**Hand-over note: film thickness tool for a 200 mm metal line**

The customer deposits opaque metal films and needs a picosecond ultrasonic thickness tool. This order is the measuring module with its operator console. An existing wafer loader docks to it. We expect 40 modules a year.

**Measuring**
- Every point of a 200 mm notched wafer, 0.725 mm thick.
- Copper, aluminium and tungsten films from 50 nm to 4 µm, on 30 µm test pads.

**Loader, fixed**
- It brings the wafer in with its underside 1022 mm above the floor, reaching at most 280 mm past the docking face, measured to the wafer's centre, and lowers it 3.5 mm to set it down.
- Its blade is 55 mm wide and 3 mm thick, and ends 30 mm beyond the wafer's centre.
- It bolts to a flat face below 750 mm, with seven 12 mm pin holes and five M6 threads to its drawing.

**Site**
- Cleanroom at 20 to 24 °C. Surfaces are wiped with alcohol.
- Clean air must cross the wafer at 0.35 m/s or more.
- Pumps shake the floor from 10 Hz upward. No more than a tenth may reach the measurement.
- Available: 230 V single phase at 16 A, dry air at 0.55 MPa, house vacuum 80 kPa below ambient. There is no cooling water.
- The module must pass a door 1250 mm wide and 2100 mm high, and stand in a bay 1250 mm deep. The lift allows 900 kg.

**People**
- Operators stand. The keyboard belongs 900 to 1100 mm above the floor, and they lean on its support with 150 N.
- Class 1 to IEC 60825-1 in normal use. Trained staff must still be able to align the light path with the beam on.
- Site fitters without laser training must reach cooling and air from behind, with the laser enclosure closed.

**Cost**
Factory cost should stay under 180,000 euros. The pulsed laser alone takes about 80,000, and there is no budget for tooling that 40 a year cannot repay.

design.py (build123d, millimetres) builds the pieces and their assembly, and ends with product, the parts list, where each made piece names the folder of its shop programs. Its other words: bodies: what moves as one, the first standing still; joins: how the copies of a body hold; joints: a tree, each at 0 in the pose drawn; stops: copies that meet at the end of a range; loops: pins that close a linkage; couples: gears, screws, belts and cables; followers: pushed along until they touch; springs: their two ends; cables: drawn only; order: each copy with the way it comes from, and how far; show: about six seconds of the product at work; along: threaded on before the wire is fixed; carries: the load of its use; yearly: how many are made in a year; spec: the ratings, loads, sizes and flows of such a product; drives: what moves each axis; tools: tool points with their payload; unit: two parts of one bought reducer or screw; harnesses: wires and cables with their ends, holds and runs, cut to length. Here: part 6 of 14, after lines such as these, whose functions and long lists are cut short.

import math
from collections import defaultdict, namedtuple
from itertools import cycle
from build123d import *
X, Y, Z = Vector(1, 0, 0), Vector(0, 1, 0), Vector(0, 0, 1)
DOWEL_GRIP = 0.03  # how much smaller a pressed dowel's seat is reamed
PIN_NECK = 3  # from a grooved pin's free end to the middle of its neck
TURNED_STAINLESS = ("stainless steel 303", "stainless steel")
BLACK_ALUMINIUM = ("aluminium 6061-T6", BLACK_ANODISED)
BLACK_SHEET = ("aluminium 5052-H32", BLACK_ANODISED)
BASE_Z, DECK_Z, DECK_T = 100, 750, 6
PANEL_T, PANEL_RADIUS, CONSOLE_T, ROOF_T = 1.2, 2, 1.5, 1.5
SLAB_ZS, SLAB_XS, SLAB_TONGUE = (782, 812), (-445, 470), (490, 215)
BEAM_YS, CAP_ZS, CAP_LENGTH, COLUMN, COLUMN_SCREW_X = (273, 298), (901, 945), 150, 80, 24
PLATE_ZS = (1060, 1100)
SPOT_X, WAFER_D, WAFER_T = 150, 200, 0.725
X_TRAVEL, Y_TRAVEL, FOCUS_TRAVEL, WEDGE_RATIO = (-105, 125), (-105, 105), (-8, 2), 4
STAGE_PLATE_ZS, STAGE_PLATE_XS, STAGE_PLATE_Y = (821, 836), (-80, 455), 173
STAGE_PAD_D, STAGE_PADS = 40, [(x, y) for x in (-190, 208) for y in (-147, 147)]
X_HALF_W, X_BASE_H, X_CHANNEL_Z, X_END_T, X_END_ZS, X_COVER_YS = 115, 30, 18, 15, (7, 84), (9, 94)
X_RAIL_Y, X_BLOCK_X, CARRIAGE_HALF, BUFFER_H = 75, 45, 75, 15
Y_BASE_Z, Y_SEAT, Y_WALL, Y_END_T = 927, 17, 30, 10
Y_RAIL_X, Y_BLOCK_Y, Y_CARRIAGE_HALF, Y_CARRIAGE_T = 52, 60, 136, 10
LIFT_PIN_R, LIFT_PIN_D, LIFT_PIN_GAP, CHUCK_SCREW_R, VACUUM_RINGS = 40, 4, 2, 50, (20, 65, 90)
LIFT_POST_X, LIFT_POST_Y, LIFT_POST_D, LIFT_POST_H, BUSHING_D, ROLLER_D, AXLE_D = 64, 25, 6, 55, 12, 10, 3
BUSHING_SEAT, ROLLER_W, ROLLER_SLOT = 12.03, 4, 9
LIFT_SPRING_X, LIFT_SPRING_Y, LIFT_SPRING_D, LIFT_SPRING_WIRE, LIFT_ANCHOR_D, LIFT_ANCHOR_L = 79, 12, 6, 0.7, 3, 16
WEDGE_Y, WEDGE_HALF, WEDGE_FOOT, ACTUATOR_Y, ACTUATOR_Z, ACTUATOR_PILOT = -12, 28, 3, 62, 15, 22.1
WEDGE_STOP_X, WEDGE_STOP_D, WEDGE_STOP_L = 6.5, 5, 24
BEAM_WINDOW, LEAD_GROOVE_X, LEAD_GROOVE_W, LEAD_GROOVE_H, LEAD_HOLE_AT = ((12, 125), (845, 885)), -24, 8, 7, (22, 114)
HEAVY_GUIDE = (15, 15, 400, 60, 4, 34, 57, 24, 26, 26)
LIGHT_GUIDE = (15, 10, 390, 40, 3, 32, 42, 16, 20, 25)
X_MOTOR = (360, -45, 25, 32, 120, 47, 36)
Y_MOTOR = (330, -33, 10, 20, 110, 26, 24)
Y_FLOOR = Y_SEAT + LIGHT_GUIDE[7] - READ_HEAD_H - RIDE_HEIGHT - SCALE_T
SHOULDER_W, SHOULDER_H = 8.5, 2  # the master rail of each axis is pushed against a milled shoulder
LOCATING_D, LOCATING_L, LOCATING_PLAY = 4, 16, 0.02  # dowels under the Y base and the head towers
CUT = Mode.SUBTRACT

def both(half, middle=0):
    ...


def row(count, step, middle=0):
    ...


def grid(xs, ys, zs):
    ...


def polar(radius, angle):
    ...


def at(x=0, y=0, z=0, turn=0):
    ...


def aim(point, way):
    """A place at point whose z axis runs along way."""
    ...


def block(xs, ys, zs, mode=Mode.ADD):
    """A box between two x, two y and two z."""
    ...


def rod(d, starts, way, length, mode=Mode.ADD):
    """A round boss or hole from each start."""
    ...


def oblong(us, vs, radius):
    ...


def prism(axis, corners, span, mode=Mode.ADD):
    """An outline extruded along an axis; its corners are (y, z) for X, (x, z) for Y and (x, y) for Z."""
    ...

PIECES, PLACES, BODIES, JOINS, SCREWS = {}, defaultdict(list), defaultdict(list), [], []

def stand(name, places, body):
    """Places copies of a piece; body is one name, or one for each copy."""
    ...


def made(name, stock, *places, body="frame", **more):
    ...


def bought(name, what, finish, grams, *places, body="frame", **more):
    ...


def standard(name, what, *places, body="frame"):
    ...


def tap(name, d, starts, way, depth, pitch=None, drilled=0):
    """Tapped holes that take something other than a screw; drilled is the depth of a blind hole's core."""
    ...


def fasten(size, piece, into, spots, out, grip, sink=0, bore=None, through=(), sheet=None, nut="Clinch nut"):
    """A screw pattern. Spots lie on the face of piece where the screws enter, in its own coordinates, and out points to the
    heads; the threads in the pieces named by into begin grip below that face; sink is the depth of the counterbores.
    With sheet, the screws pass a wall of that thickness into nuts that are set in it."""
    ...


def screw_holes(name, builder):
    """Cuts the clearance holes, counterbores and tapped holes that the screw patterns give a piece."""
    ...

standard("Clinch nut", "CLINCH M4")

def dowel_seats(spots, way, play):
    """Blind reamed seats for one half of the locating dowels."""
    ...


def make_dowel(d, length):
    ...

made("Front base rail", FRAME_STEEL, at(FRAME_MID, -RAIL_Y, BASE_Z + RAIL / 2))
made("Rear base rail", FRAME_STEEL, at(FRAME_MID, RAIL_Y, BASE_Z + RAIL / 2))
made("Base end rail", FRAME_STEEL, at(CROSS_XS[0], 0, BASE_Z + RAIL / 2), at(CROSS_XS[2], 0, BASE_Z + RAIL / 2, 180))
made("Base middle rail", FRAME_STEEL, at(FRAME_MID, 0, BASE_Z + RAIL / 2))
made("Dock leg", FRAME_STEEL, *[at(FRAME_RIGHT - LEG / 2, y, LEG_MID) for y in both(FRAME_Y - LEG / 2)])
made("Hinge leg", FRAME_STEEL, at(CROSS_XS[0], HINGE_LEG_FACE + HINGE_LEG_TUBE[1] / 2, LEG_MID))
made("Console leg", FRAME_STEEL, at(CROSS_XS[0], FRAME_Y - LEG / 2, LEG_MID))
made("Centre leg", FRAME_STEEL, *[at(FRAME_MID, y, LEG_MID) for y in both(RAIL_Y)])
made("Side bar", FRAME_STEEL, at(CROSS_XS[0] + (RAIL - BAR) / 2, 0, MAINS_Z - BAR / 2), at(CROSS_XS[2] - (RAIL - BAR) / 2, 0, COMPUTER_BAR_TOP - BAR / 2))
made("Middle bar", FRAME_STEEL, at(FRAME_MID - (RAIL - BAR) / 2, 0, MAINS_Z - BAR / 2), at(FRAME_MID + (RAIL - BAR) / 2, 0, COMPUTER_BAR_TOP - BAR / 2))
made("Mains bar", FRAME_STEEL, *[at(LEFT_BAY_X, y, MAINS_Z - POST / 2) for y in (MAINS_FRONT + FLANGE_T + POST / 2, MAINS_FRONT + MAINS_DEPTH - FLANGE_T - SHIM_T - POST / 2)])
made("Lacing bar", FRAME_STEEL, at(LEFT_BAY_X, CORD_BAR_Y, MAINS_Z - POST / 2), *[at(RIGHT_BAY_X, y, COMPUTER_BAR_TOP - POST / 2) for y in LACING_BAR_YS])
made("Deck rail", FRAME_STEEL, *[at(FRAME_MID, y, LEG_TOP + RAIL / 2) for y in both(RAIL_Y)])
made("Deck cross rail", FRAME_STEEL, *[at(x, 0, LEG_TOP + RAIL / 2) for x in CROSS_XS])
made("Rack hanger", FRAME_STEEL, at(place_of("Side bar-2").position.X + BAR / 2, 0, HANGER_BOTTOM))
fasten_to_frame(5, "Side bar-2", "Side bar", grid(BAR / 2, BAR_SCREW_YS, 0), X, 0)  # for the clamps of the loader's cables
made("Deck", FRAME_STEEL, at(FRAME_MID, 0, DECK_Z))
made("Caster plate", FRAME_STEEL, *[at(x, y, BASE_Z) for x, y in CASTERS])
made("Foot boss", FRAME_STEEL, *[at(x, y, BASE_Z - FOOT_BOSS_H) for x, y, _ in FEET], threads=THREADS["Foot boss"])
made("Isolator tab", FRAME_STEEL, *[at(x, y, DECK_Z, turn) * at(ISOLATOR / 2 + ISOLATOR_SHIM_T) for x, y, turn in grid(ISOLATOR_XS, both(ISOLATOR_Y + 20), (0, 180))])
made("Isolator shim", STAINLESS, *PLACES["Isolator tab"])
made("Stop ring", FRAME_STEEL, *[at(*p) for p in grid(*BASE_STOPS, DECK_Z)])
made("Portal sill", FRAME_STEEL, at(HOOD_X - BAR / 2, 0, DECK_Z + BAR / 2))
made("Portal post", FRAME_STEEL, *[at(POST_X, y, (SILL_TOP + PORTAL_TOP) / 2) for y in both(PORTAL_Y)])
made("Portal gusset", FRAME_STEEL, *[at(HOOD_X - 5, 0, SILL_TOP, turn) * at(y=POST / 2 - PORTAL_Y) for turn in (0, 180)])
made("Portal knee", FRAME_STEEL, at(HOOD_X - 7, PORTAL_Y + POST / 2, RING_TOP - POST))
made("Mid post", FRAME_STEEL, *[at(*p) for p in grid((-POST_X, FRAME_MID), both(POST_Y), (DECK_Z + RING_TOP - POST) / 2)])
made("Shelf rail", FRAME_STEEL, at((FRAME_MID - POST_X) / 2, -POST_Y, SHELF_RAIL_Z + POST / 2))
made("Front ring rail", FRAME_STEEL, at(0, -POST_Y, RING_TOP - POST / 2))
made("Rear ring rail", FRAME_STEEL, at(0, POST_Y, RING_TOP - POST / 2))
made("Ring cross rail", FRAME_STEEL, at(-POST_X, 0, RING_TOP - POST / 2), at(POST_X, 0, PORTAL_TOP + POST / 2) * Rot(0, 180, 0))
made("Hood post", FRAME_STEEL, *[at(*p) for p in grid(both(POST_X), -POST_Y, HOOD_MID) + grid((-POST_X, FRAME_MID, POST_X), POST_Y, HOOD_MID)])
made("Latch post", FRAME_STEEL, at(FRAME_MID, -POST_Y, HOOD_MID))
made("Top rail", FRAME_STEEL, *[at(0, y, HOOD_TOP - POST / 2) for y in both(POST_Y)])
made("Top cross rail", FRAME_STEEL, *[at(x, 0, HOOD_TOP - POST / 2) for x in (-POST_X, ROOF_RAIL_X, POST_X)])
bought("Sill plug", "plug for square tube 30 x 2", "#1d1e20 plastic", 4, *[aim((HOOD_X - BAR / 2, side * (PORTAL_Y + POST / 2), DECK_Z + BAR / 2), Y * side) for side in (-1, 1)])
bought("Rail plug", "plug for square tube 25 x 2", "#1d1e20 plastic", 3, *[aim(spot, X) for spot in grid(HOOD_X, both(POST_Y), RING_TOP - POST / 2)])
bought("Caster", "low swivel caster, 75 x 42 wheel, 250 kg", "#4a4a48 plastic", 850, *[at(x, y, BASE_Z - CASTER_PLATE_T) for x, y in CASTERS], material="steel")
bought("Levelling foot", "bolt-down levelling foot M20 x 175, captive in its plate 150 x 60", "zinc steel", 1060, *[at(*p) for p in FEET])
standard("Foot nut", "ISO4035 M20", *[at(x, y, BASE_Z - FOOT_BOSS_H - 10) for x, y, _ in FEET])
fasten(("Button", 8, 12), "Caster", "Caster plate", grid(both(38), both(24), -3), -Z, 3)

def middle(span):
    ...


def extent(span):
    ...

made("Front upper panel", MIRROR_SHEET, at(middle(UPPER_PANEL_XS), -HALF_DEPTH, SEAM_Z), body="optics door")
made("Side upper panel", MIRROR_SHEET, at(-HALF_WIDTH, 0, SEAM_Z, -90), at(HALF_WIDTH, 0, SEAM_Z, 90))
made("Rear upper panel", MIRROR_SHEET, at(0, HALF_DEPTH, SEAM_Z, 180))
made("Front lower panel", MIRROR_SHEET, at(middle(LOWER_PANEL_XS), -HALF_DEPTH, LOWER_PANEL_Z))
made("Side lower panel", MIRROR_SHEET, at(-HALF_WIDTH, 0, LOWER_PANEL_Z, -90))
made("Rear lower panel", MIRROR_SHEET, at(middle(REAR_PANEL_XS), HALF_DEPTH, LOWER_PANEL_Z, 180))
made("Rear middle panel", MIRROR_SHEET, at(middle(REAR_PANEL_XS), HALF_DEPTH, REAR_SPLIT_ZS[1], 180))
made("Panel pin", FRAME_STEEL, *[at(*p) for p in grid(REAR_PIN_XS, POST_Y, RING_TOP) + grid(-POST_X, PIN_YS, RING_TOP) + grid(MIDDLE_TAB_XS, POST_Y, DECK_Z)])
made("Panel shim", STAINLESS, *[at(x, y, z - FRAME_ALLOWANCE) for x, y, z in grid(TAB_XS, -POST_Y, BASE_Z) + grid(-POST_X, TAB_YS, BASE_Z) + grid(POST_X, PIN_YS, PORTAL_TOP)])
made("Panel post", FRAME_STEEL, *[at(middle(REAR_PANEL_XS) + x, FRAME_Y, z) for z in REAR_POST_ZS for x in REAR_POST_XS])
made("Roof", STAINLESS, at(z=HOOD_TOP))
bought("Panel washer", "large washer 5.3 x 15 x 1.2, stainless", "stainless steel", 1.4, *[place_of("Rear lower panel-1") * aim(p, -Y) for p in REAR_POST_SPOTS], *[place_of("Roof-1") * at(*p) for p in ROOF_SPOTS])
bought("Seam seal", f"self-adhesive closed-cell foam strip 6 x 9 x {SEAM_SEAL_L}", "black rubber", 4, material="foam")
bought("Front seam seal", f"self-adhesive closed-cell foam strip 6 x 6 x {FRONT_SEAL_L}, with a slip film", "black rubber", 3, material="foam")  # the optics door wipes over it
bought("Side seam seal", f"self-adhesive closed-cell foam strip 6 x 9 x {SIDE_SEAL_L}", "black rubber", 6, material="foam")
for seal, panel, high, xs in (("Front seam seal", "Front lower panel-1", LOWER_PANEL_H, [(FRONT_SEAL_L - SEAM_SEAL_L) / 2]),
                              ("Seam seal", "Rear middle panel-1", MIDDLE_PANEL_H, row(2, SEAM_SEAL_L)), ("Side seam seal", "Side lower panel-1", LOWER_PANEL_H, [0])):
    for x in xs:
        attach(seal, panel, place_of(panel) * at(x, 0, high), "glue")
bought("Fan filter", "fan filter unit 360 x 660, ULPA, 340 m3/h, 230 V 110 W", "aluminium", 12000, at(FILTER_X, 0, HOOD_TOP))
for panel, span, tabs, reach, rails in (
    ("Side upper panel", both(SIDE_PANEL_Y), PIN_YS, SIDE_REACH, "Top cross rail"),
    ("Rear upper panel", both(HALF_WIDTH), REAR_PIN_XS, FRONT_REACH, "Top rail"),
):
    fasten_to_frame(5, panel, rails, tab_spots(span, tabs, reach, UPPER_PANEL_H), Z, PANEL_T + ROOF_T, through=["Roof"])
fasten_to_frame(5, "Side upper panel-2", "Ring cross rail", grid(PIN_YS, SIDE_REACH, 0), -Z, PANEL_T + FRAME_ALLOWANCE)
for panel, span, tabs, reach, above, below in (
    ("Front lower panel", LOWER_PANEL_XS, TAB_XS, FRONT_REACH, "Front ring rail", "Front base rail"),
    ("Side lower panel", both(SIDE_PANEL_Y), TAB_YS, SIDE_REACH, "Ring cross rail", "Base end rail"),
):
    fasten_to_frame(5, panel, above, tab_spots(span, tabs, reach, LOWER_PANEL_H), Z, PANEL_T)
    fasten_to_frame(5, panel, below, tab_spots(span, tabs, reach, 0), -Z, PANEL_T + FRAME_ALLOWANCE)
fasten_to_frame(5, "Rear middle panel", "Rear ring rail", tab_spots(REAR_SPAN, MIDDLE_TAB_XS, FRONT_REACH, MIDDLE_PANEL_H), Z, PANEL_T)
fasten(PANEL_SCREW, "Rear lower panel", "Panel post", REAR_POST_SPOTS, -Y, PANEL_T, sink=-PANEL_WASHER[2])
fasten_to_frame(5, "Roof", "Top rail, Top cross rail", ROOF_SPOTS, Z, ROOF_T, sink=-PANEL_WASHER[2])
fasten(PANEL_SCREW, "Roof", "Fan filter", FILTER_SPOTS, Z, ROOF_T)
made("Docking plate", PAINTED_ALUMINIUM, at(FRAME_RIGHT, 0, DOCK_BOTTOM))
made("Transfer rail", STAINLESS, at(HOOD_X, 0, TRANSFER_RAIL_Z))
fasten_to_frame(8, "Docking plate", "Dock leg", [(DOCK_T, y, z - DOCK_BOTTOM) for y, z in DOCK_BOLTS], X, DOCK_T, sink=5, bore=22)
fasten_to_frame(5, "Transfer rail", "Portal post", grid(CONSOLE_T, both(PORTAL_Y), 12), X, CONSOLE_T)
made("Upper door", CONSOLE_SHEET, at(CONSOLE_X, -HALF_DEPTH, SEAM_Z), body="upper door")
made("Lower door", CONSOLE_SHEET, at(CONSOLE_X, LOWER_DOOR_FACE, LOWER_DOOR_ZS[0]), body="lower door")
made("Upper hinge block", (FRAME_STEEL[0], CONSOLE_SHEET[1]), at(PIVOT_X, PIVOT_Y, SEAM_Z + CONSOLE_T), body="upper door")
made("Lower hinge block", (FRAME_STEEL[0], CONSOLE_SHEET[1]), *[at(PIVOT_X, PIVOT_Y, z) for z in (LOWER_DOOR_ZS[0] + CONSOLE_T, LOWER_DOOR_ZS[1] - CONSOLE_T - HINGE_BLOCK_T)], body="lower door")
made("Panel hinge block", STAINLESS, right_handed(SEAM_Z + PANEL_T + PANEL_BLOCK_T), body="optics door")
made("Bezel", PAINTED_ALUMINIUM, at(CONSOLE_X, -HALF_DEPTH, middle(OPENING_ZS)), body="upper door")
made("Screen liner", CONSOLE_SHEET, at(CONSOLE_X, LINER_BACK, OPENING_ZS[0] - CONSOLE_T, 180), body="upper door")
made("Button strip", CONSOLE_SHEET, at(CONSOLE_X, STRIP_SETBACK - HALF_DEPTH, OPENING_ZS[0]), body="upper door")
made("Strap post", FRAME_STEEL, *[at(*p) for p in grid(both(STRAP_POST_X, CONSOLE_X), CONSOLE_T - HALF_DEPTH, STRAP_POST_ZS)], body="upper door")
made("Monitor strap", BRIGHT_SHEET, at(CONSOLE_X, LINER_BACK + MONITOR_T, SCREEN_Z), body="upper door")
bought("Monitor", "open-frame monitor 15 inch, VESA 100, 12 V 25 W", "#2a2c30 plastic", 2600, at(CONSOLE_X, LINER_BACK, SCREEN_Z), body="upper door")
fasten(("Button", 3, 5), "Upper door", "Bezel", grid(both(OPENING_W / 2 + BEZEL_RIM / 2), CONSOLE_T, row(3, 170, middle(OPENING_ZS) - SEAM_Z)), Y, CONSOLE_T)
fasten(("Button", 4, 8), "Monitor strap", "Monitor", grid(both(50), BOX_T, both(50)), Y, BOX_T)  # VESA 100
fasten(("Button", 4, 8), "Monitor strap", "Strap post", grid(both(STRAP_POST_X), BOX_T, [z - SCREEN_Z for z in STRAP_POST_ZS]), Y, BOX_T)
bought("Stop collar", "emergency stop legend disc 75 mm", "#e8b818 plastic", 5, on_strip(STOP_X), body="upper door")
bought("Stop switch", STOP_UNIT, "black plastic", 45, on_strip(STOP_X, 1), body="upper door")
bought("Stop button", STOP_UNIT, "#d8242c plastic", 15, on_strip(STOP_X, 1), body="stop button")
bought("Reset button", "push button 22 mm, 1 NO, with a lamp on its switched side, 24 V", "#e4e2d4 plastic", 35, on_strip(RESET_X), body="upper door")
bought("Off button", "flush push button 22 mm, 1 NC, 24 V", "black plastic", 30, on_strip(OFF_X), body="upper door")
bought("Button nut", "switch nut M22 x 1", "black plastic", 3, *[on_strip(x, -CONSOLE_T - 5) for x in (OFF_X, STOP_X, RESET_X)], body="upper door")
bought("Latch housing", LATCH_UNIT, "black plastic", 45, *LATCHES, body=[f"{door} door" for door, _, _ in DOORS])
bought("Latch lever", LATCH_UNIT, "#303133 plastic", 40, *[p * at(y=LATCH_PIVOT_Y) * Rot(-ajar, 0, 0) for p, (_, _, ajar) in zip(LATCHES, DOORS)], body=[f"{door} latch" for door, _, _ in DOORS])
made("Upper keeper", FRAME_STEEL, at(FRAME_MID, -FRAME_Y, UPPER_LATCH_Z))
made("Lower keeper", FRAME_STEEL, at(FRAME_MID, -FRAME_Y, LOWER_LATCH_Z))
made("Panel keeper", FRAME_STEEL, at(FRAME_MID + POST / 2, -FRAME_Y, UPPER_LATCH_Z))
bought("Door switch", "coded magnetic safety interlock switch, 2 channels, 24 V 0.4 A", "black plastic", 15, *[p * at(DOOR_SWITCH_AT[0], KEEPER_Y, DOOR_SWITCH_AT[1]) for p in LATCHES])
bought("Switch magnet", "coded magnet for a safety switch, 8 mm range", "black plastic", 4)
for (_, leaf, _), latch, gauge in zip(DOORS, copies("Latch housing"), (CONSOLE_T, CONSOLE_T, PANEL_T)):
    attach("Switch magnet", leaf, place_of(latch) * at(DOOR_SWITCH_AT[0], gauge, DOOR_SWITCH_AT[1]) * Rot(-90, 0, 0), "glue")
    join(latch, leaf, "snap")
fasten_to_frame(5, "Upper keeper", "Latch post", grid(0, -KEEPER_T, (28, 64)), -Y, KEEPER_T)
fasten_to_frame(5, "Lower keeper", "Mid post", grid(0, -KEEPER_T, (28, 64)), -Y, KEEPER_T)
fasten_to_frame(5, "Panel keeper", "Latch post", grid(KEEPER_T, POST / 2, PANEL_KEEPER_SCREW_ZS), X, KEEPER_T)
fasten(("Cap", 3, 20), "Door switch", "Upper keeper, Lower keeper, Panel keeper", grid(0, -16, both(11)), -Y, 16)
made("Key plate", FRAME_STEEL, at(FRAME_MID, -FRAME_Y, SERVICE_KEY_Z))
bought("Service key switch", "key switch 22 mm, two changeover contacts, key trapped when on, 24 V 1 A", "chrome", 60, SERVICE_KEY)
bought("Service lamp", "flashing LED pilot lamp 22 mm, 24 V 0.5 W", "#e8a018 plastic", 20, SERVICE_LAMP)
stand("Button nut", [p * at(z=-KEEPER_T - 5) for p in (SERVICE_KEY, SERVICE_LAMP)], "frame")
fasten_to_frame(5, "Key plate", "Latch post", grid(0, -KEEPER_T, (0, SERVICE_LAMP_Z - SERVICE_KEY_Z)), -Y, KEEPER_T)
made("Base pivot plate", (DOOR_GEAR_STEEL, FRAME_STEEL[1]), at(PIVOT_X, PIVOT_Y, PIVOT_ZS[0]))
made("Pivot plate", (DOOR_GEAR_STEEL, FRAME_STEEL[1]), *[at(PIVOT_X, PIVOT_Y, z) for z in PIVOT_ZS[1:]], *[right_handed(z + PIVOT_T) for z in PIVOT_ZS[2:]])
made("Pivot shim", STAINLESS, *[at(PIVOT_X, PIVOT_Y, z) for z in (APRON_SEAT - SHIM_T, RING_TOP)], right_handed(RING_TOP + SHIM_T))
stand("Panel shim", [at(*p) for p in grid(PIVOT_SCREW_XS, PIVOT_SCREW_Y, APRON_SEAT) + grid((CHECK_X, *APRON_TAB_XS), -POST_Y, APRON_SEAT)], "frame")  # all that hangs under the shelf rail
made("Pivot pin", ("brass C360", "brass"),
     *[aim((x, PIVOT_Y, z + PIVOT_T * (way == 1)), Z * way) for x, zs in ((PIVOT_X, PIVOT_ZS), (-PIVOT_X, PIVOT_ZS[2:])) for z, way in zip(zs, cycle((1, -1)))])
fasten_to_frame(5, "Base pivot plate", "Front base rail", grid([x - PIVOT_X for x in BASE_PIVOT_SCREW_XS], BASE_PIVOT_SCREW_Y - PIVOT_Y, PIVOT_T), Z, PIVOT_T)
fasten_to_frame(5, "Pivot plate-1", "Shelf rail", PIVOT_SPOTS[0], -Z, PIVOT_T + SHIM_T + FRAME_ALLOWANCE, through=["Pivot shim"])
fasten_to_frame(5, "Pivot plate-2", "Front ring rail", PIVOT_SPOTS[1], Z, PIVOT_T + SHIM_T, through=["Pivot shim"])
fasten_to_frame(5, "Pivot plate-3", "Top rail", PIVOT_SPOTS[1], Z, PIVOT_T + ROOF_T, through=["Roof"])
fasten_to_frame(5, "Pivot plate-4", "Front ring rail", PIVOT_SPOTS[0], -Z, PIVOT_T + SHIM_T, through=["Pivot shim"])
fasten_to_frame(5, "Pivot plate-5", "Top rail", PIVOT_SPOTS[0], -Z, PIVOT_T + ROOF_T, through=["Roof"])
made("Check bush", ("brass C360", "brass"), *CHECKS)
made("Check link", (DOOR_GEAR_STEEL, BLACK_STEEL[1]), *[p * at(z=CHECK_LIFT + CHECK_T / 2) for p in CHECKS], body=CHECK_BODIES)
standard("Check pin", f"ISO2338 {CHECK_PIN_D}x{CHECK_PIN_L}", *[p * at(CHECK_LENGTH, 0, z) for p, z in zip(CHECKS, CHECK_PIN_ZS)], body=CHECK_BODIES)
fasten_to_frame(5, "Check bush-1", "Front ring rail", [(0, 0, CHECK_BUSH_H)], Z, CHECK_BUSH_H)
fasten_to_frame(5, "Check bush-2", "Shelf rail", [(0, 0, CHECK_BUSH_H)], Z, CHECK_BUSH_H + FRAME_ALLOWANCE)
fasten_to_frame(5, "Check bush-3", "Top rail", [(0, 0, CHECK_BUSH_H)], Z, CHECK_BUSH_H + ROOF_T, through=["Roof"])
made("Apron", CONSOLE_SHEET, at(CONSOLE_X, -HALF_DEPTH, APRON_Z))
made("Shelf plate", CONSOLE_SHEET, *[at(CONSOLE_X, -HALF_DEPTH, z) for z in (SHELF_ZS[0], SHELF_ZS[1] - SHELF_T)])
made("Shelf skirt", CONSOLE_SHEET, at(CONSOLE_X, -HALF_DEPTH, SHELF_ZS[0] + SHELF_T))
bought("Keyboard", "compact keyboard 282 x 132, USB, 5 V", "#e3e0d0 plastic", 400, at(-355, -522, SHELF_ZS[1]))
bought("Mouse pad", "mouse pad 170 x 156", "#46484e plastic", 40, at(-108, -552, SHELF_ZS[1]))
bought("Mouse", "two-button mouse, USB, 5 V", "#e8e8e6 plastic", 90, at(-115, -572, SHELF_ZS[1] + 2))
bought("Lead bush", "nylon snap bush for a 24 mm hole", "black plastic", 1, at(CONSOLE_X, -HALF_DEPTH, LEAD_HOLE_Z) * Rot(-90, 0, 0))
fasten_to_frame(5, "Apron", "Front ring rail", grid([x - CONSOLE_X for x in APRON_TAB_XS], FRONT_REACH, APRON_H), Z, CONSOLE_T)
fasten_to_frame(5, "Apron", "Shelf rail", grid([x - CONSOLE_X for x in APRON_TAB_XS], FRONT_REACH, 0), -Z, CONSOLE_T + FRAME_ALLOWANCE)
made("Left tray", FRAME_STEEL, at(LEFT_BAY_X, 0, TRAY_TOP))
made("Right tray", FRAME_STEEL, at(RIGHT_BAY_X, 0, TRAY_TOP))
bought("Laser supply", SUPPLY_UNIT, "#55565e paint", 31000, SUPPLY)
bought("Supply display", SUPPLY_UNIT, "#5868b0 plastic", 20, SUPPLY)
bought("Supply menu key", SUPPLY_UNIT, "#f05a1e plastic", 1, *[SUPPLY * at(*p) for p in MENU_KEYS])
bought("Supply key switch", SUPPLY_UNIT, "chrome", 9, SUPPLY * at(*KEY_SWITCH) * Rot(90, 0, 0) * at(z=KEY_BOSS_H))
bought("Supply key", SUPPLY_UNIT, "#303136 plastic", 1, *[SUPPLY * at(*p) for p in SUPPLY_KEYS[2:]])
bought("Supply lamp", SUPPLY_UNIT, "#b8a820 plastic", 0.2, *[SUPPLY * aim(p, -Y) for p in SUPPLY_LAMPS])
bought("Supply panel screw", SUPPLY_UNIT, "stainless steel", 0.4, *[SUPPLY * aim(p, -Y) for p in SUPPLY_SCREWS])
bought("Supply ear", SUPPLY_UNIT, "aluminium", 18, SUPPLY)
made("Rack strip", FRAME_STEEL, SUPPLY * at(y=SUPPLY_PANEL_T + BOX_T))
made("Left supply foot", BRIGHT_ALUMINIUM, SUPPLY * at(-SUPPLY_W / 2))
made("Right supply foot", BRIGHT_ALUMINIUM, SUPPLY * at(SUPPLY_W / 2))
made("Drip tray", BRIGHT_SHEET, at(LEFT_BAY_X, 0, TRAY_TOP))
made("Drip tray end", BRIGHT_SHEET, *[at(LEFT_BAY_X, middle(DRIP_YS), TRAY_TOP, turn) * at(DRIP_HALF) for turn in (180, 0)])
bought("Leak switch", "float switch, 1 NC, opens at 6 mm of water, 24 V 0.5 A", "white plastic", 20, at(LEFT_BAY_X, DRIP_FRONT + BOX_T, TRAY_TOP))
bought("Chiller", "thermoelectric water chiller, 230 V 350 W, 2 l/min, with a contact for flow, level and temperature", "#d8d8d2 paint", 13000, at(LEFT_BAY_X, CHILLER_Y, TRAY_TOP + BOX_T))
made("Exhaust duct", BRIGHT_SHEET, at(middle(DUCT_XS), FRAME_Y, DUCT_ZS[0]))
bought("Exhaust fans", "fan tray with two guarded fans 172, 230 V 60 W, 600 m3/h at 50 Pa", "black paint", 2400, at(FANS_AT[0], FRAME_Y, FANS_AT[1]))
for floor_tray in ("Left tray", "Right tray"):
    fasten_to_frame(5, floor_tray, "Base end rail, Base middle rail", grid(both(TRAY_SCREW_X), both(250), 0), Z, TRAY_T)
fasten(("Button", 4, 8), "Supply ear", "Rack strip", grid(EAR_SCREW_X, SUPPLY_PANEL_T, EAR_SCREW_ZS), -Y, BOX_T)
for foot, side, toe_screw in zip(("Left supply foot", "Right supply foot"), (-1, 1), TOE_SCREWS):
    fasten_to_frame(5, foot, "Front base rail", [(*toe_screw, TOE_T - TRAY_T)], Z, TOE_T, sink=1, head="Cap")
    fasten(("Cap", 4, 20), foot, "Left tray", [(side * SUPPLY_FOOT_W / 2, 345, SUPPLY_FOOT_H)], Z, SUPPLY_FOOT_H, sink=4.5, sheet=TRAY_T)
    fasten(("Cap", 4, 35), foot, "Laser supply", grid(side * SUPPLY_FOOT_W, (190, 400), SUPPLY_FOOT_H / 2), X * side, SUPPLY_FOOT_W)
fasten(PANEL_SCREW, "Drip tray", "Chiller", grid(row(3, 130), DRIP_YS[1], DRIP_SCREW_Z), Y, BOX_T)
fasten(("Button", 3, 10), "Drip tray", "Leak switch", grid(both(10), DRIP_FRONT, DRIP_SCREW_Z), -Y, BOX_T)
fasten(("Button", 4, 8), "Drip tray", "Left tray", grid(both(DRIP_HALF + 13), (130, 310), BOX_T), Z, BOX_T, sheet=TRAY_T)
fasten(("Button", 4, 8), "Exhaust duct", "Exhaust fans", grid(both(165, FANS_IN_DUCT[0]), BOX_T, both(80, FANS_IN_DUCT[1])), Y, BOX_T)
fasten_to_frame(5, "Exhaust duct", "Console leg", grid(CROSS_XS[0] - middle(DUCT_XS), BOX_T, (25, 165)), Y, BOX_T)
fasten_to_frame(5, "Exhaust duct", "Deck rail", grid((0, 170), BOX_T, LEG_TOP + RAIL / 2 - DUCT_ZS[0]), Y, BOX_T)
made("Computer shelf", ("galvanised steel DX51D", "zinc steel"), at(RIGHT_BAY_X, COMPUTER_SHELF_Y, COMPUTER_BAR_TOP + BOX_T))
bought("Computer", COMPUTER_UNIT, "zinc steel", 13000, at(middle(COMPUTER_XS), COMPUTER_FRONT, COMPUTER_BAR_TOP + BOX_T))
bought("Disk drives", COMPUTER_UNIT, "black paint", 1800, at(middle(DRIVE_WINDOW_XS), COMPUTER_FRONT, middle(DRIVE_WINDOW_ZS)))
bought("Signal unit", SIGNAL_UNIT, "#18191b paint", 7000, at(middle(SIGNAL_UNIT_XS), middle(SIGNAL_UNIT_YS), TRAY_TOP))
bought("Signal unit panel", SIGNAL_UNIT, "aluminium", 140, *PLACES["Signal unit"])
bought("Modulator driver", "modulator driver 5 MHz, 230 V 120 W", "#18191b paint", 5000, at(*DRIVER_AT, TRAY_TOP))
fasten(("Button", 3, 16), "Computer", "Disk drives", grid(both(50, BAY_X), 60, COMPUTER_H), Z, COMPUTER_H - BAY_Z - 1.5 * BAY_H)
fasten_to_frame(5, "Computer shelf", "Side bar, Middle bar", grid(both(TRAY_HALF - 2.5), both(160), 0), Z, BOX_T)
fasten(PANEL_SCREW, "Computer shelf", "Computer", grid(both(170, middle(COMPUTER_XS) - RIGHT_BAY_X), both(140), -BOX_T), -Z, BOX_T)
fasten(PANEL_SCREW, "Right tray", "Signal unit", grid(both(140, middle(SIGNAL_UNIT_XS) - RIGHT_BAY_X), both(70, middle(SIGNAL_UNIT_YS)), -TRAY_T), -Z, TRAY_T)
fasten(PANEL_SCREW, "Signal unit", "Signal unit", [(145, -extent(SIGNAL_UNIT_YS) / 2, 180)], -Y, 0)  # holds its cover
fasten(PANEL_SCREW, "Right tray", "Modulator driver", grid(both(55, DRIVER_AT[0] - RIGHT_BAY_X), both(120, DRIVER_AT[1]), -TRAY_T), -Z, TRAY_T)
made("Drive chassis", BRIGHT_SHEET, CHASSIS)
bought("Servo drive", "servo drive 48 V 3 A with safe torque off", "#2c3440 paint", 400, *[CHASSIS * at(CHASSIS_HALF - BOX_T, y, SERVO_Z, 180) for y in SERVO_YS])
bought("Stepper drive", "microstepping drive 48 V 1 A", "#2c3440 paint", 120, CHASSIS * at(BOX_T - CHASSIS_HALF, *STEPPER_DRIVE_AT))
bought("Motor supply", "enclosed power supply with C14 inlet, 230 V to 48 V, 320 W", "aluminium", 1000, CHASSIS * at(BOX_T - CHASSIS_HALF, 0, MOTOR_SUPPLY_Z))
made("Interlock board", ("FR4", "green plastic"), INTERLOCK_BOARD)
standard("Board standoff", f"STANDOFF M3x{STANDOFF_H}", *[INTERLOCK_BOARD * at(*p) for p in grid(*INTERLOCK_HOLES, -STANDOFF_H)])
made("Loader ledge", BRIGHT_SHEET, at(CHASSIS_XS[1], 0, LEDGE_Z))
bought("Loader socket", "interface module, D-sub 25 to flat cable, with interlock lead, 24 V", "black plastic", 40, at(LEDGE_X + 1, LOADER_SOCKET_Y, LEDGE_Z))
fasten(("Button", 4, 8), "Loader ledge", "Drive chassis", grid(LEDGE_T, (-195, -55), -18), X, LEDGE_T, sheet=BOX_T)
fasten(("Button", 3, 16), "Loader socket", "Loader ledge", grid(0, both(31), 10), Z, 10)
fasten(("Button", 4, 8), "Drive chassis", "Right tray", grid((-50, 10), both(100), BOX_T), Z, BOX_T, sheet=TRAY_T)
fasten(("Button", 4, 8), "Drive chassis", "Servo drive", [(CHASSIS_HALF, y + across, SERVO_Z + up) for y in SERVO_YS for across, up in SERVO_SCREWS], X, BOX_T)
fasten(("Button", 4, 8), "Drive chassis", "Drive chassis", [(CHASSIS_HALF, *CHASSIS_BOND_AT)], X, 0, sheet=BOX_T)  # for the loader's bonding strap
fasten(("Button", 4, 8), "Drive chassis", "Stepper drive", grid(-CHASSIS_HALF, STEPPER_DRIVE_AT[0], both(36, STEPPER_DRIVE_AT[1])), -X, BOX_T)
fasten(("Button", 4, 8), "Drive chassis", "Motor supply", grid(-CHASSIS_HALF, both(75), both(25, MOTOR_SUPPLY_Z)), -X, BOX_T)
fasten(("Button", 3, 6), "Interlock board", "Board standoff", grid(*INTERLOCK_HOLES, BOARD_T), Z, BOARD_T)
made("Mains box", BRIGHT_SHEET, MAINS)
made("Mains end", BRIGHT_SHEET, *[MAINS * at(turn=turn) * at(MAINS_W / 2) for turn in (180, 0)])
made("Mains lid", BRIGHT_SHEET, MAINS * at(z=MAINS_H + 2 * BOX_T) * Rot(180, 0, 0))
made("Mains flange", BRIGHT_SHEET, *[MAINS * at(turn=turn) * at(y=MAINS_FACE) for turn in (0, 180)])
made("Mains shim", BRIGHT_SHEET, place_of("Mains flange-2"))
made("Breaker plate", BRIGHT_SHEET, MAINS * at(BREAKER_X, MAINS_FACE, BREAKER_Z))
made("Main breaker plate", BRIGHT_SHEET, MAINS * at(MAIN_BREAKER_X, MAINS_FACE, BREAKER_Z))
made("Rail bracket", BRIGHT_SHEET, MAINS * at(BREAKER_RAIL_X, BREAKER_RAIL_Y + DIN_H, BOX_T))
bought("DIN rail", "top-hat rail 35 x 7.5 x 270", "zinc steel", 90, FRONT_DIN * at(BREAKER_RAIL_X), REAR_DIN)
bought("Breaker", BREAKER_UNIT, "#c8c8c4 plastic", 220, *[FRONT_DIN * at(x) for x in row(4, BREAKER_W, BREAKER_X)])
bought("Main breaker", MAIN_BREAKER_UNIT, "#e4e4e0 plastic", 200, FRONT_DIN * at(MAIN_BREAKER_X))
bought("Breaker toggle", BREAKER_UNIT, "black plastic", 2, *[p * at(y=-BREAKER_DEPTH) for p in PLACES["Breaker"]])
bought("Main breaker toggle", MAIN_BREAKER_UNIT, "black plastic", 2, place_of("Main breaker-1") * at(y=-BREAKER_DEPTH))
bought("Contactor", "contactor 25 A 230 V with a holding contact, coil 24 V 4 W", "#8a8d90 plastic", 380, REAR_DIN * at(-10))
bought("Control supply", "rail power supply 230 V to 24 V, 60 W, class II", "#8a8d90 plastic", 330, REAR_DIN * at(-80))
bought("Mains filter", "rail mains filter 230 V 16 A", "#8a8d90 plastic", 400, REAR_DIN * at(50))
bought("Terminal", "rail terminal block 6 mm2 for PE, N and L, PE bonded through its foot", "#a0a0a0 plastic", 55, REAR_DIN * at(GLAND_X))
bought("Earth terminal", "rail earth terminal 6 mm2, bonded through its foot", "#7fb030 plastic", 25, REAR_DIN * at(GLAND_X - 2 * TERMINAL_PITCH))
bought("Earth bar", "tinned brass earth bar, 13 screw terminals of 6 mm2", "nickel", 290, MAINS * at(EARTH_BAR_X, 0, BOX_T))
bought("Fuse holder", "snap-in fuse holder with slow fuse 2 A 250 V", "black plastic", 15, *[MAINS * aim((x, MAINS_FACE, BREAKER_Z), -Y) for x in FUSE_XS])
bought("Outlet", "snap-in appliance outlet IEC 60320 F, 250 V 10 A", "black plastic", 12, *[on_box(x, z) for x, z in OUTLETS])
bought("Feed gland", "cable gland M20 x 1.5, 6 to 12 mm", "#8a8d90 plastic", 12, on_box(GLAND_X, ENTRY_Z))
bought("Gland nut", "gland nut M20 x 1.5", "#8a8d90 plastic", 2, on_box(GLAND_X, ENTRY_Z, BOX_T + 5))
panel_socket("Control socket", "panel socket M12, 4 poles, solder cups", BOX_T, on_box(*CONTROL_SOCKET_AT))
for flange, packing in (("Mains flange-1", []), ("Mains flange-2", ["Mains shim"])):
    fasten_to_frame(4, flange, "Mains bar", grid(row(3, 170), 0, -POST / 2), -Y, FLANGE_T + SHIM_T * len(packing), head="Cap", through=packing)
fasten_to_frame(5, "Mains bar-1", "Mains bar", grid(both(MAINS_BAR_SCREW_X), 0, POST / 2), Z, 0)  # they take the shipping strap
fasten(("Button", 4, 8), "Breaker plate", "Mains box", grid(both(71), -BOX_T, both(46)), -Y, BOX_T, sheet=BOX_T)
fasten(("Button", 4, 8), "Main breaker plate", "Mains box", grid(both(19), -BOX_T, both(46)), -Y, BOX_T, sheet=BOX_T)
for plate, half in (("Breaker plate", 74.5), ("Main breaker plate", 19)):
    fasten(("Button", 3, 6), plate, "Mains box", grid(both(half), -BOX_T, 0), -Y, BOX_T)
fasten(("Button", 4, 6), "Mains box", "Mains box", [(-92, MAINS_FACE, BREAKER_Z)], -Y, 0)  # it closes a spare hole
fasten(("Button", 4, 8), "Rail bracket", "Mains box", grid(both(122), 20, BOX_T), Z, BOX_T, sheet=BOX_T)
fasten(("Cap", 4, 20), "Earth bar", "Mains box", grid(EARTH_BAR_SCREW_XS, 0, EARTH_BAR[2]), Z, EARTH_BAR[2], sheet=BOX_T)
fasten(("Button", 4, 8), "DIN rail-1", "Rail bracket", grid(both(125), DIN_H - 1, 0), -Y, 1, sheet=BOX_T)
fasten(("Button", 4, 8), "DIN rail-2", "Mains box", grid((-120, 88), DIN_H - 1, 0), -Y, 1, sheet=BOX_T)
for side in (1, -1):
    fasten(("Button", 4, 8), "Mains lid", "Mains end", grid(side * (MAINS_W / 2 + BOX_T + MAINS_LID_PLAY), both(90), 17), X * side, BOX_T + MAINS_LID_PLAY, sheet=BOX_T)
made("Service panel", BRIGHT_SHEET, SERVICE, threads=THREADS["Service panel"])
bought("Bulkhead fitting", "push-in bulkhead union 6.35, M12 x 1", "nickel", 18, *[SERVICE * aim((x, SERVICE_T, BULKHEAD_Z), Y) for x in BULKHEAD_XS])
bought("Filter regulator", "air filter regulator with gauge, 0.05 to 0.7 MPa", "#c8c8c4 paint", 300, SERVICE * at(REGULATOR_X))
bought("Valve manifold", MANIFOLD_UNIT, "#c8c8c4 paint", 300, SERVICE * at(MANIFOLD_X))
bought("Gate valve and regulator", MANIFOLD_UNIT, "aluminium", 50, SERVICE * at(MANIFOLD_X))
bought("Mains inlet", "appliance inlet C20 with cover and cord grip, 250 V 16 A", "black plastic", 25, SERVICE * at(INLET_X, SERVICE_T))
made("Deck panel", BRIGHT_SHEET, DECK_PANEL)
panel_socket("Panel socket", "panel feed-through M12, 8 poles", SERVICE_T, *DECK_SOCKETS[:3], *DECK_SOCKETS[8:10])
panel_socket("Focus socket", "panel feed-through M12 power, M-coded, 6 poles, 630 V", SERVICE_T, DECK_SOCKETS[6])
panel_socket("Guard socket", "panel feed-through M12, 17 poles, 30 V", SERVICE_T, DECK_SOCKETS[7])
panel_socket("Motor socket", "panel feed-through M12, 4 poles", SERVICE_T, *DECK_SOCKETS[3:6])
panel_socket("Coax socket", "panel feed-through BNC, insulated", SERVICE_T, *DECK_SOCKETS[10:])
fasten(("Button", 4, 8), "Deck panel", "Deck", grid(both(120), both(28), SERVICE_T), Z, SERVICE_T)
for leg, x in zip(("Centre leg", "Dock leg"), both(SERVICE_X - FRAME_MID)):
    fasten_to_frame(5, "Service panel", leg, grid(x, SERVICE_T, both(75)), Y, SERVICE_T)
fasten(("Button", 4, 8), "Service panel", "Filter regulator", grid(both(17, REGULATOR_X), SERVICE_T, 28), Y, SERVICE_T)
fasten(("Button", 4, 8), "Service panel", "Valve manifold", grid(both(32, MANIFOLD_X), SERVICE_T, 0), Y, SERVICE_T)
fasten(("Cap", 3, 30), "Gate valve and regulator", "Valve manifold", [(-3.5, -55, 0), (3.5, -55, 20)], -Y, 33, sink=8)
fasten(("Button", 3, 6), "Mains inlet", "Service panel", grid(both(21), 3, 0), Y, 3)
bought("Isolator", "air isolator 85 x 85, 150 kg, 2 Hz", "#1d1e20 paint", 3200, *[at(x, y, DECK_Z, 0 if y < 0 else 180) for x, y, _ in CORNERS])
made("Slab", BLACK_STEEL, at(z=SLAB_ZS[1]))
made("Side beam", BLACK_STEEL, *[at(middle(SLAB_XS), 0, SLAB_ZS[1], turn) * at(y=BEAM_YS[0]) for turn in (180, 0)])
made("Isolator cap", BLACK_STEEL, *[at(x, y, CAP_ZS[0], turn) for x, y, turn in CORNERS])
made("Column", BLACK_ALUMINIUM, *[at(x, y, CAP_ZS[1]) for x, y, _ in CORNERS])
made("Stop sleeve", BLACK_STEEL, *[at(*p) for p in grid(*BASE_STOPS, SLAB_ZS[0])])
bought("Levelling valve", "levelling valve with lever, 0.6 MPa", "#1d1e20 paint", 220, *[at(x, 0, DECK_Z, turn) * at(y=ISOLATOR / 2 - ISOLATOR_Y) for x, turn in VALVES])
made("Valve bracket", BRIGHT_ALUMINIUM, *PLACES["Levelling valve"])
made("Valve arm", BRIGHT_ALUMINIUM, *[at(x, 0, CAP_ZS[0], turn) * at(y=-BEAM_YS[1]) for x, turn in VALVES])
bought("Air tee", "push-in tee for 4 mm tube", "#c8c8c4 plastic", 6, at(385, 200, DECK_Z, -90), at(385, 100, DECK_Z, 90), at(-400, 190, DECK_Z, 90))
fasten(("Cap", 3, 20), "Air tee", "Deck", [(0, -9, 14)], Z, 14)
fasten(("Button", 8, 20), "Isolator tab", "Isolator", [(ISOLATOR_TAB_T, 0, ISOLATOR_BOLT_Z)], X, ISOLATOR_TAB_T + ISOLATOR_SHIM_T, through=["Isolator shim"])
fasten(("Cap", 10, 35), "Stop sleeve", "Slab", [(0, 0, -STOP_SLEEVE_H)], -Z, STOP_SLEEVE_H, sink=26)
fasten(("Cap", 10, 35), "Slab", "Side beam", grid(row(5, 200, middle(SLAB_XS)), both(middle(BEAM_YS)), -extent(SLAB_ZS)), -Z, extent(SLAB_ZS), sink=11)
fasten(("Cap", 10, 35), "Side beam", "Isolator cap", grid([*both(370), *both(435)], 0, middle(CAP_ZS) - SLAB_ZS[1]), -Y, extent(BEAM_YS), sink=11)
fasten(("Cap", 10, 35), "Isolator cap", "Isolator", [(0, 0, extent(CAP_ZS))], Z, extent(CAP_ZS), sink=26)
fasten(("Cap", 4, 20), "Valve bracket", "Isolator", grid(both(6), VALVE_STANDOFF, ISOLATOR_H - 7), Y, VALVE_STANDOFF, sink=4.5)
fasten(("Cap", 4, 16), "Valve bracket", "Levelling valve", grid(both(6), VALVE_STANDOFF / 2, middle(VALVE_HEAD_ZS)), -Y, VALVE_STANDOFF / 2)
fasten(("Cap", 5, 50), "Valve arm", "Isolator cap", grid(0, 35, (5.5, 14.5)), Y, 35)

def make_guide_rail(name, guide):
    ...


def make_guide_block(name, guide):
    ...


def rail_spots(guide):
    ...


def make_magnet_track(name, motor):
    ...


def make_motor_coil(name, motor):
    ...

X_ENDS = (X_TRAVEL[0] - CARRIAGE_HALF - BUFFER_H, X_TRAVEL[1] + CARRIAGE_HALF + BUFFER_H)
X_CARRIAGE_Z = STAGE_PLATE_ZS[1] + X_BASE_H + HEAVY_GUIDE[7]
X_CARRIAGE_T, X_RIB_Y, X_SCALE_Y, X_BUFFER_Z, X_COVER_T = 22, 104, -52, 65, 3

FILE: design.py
def make_x_base():
    with BuildPart() as base:
        block(X_ENDS, both(X_HALF_W), (0, X_BASE_H))
        block((X_ENDS[0] - X_END_T + 1, X_ENDS[1] + X_END_T - 1), both(X_HALF_W), (0, X_END_ZS[0]))
        block(X_ENDS, (X_MOTOR[1] - 1, X_MOTOR[5] + 3), (X_CHANNEL_Z, X_BASE_H), CUT)
        block(X_ENDS, both(SHOULDER_W / 2, X_RAIL_Y + (HEAVY_GUIDE[0] + SHOULDER_W) / 2), (X_BASE_H, X_BASE_H + SHOULDER_H))
        screw_holes("X base", base)
    return base.part


def make_x_end_plate():
    top = X_END_ZS[1]
    with BuildPart() as plate:
        block((0, X_END_T), both(X_HALF_W), X_END_ZS)
        for side in (1, -1):
            block((0, X_END_T), both(extent(X_COVER_YS) / 2 + 0.5, side * middle(X_COVER_YS)), (top - 2, top), CUT)
        rod(4, grid(X_END_T, row(3, 101), top - 4), -X, 6, CUT)
        tap("X end plate", 4, (0, 0, X_BUFFER_Z), X, 8, drilled=10)  # for the buffer
        screw_holes("X end plate", plate)
    return plate.part


def make_x_cover():
    with BuildPart() as cover:
        prism("Z", oblong(both(extent(X_ENDS) / 2 + X_END_T + 2), both(extent(X_COVER_YS) / 2), 1), (0, X_COVER_T))
        screw_holes("X cover", cover)
    return cover.part


def make_x_side_cover():
    with BuildPart() as cover:
        prism("Y", oblong(both(extent(X_ENDS) / 2), X_END_ZS, 2), (0, CONSOLE_T))
        screw_holes("X side cover", cover)
    return cover.part


def make_x_rail():
    return make_guide_rail("X rail", HEAVY_GUIDE)


def make_x_block():
    return make_guide_block("X block", HEAVY_GUIDE)


def make_x_magnet_track():
    return make_magnet_track("X magnet track", X_MOTOR)


def make_x_motor_coil():
    return make_motor_coil("X motor coil", X_MOTOR)


def make_x_carriage():
    with BuildPart() as carriage:
        block(both(CARRIAGE_HALF), both(X_RIB_Y + 8), (0, X_CARRIAGE_T))
        for y, half in ((-X_RIB_Y, 8), (0, 7), (X_RIB_Y, 8)):  # ribs rise past the cover strips
            block(both(CARRIAGE_HALF), both(half, y), (0, Y_BASE_Z - X_CARRIAGE_Z))
        groove, top = both(LEAD_GROOVE_W / 2, LEAD_GROOVE_X), Y_BASE_Z - X_CARRIAGE_Z  # the leads of coil and read head rise through a rib
        block(groove, both(X_RIB_Y + 8), (0, LEAD_GROOVE_H), CUT)
        block(groove, both(8, X_RIB_Y), (top - LEAD_GROOVE_H, top), CUT)
        rod(LEAD_GROOVE_W, (LEAD_GROOVE_X, X_RIB_Y, 0), Z, top, CUT)
        dowel_seats(grid(0, both(X_RIB_Y), top), -Z, -DOWEL_GRIP)
        screw_holes("X carriage", carriage)
    return carriage.part


STAGE = at(SPOT_X, 0, STAGE_PLATE_ZS[1])
X_MID = STAGE * at(middle(X_ENDS))
X_GUIDE_UNIT, X_MOTOR_UNIT = "profile rail guide size 15, 400 long, two blocks", "ironless linear motor 60 N, 48 V 2 A"
made("Stage pad", TURNED_STAINLESS, *[at(SPOT_X + x, y, SLAB_ZS[1]) for x, y in STAGE_PADS])
made("Stage plate", ("aluminium 6061-T6", "#55585c anodised aluminium"), STAGE)
made("Earth block", ("brass C360", "brass"), STAGE * at(262, 134))
standard("Plain washer", "ISO7089 M4", *[PLACES["Earth block"][0] * at(x, 0, 10) for x in row(4, 13)])
stand("Plain washer", [at(440, 245, SLAB_ZS[1]), aim((420, BEAM_YS[0], 880), -Y), at(338, 95, PLATE_ZS[1]), at(462, 75, PLATE_ZS[1]), at(-40, 345, DECK_Z)], "frame")
made("X base", BLACK_ALUMINIUM, STAGE)
made("X end plate", ("aluminium 6061-T6", "#3a3040 anodised aluminium"), STAGE * at(X_ENDS[0], turn=180), STAGE * at(X_ENDS[1]))
made("X cover", BLACK_SHEET, *[X_MID * at(0, y, X_END_ZS[1] - 2) for y in both(middle(X_COVER_YS))])
made("X side cover", BLACK_SHEET, *[X_MID * at(turn=turn) * at(y=X_HALF_W) for turn in (180, 0)])
bought("X rail", X_GUIDE_UNIT, "steel", 580, *[X_MID * at(0, y, X_BASE_H) for y in both(X_RAIL_Y)])
bought("X block", X_GUIDE_UNIT, "steel", 170, *[STAGE * at(x, y, X_BASE_H) for y in both(X_RAIL_Y) for x in both(X_BLOCK_X)], body="x carriage")
bought("X magnet track", X_MOTOR_UNIT, "nickel", 4200, X_MID * at(z=X_CHANNEL_Z))
bought("X motor coil", X_MOTOR_UNIT, "black plastic", 380, STAGE * at(z=X_CHANNEL_Z), body="x carriage")
made("X carriage", BLACK_ALUMINIUM, at(SPOT_X, 0, X_CARRIAGE_Z), body="x carriage")
fasten(("Cap", 8, 30), "Stage plate", "Slab", [(x, y, 0) for x, y in STAGE_PADS], Z, STAGE_PLATE_ZS[1] - SLAB_ZS[1], sink=8.5)
fasten(("Cap", 4, 16), "Earth block", "Stage plate", grid(both(33), 0, 10), Z, 10, sink=4)
fasten(("Button", 4, 8), "Plain washer", "Earth block, Slab, Side beam, Optics plate, Deck", [(0, 0, 0.8)], Z, 0.8)
fasten(("Cap", 6, 25), "X base", "Stage plate", grid(row(3, 160, middle(X_ENDS)), both(X_RIB_Y), X_BASE_H), Z, X_BASE_H, sink=17)
fasten(("Cap", 6, 20), "X end plate", "X base", grid(X_END_T, both(97), 19), X, X_END_T, sink=6.5, bore=13)
fasten(("Button", 3, 10), "X cover", "X end plate", grid(both(extent(X_ENDS) / 2 + X_END_T / 2), both(30), X_COVER_T), Z, X_COVER_T)
fasten(("Button", 3, 6), "X side cover", "X base", grid(row(4, 120), CONSOLE_T, 18), Y, CONSOLE_T)
fasten(("Cap", 4, 20), "X rail", "X base", rail_spots(HEAVY_GUIDE), Z, HEAVY_GUIDE[1], sink=5.3, bore=7.5)
fasten(("Cap", 4, 35), "X magnet track", "X base", grid(row(4, 100), X_MOTOR[1] + 5.5, X_MOTOR[3]), Z, X_MOTOR[3], sink=5)
fasten(("Cap", 4, 20), "X carriage", "X block", [(x + u, y + v, X_CARRIAGE_T) for x, y, _ in grid(both(X_BLOCK_X), both(X_RAIL_Y), 0) for u, v, _ in grid(both(HEAVY_GUIDE[8] / 2), both(HEAVY_GUIDE[9] / 2), 0)], Z, X_CARRIAGE_T, sink=7)
fasten(("Cap", 4, 20), "X carriage", "X motor coil", grid(row(3, 45), X_MOTOR[5] - 10, X_CARRIAGE_T), Z, X_CARRIAGE_T, sink=9)


# ======================================================================== Y axis

Y_END = Y_TRAVEL[1] + Y_CARRIAGE_HALF + BUFFER_H
Y_CARRIAGE_TOP = Y_BASE_Z + Y_SEAT + LIGHT_GUIDE[7] + Y_CARRIAGE_T
Y_SCALE_AT, Y_BUFFER_Z = (30, 85), Y_CARRIAGE_TOP - Y_CARRIAGE_T / 2 - Y_BASE_Z
LIFT_PINS = [polar(LIFT_PIN_R, angle) for angle in (60, 180, 300)]  # they leave a lane of 65 for the loader's blade
WEDGE_TRAVEL = (-FOCUS_TRAVEL[1] * WEDGE_RATIO, -FOCUS_TRAVEL[0] * WEDGE_RATIO)
WEDGE_STOPS = [(WEDGE_STOP_X, WEDGE_Y + end + side * (WEDGE_HALF + WEDGE_STOP_D / 2), 0) for side, end in zip((-1, 1), WEDGE_TRAVEL)]
LIFT_POSTS = grid(both(LIFT_POST_X), both(LIFT_POST_Y), 0)
LIFT_ANCHOR_X = LIFT_SPRING_X + PIN_NECK - LIFT_ANCHOR_L

def make_y_base():
    with BuildPart() as base:
        block(both(CARRIAGE_HALF), both(Y_END), (0, Y_WALL))
        block(both(CARRIAGE_HALF - 5), both(Y_END), (Y_SEAT, Y_WALL), CUT)
        block(both(36), both(Y_END), (Y_FLOOR, Y_SEAT), CUT)
        block(both(SHOULDER_W / 2, (LIGHT_GUIDE[0] + SHOULDER_W) / 2 - Y_RAIL_X), both(Y_END), (Y_SEAT, Y_SEAT + SHOULDER_H))
        rod(LOCATING_D + LOCATING_PLAY, (0, -X_RIB_Y, 0), Z, Y_FLOOR, CUT)
        with BuildSketch(Plane(at(y=X_RIB_Y))):  # the second dowel stands in a slot, and only sets the angle
            SlotOverall(LOCATING_D + 3, LOCATING_D + LOCATING_PLAY, rotation=90)
        extrude(amount=Y_FLOOR, mode=CUT)
        rod(4, grid(CARRIAGE_HALF, row(3, 245), Y_WALL - 7), -X, 5, CUT)
        screw_holes("Y base", base)
    return base.part


def make_locating_dowel():
    return make_dowel(LOCATING_D, LOCATING_L)


def make_y_end_plate():
    with BuildPart() as plate:
        block(both(CARRIAGE_HALF), (0, Y_END_T), (0, Y_BUFFER_Z + 8))
        tap("Y end plate", 4, (0, 0, Y_BUFFER_Z), Y, Y_END_T)  # for the buffer
        screw_holes("Y end plate", plate)
    return plate.part


def make_light_rail():
    return make_guide_rail("Light rail", LIGHT_GUIDE)


def make_light_block():
    return make_guide_block("Light block", LIGHT_GUIDE)


def make_y_magnet_track():
    return make_magnet_track("Y magnet track", Y_MOTOR)


def make_y_motor_coil():
    return make_motor_coil("Y motor coil", Y_MOTOR)


def make_y_carriage():
    with BuildPart() as carriage:
        prism("Z", oblong(both(CARRIAGE_HALF), both(Y_CARRIAGE_HALF), 6), (-Y_CARRIAGE_T, 0))
        rod(BUSHING_SEAT, LIFT_POSTS, -Z, Y_CARRIAGE_T, CUT)  # reamed for the bushings and their glue
        rod(WEDGE_STOP_D - DOWEL_GRIP, WEDGE_STOPS, -Z, Y_CARRIAGE_T, CUT)
        rod(LIFT_ANCHOR_D, (LIFT_ANCHOR_X - 1, -LIFT_SPRING_Y, -Y_CARRIAGE_T / 2), X, LIFT_ANCHOR_L, CUT)
        tap("Y carriage", 3, [(x, y, 0) for x, y in LIFT_PINS], -Z, Y_CARRIAGE_T)
        prism("Z", oblong(both(7, LEAD_HOLE_AT[0]), (LEAD_HOLE_AT[1] - 6, Y_CARRIAGE_HALF + 10), 6), (-Y_CARRIAGE_T, 0), CUT)  # leads of coil and read head
        screw_holes("Y carriage", carriage)
    return carriage.part


Y_BASE, Y_CARRIAGE = at(SPOT_X, 0, Y_BASE_Z), at(SPOT_X, 0, Y_CARRIAGE_TOP)
LIGHT_GUIDE_UNIT, Y_MOTOR_UNIT = "miniature profile rail guide size 15, 390 long", "ironless linear motor 25 N, 48 V 1.5 A"
made("Y base", BLACK_ALUMINIUM, Y_BASE, body="x carriage")
standard("Locating dowel", f"ISO2338 {LOCATING_D}x{LOCATING_L}", *[Y_BASE * at(0, y, -LOCATING_L / 2) for y in both(X_RIB_Y)], body="x carriage")
made("Y end plate", BLACK_ALUMINIUM, *[Y_BASE * at(turn=turn) * at(y=Y_END) for turn in (180, 0)], body="x carriage")
bought("Light rail", LIGHT_GUIDE_UNIT, "steel", 410, *[Y_BASE * at(x, 0, Y_SEAT, 90) for x in both(Y_RAIL_X)], body="x carriage")
bought("Light block", LIGHT_GUIDE_UNIT, "steel", 60, *[Y_BASE * at(*p, 90) for p in grid(both(Y_RAIL_X), both(Y_BLOCK_Y), Y_SEAT)], body="y carriage")
bought("Y magnet track", Y_MOTOR_UNIT, "nickel", 1400, Y_BASE * at(0, 0, Y_FLOOR, -90), body="x carriage")
bought("Y motor coil", Y_MOTOR_UNIT, "black plastic", 160, Y_BASE * at(0, 0, Y_FLOOR, -90), body="y carriage")
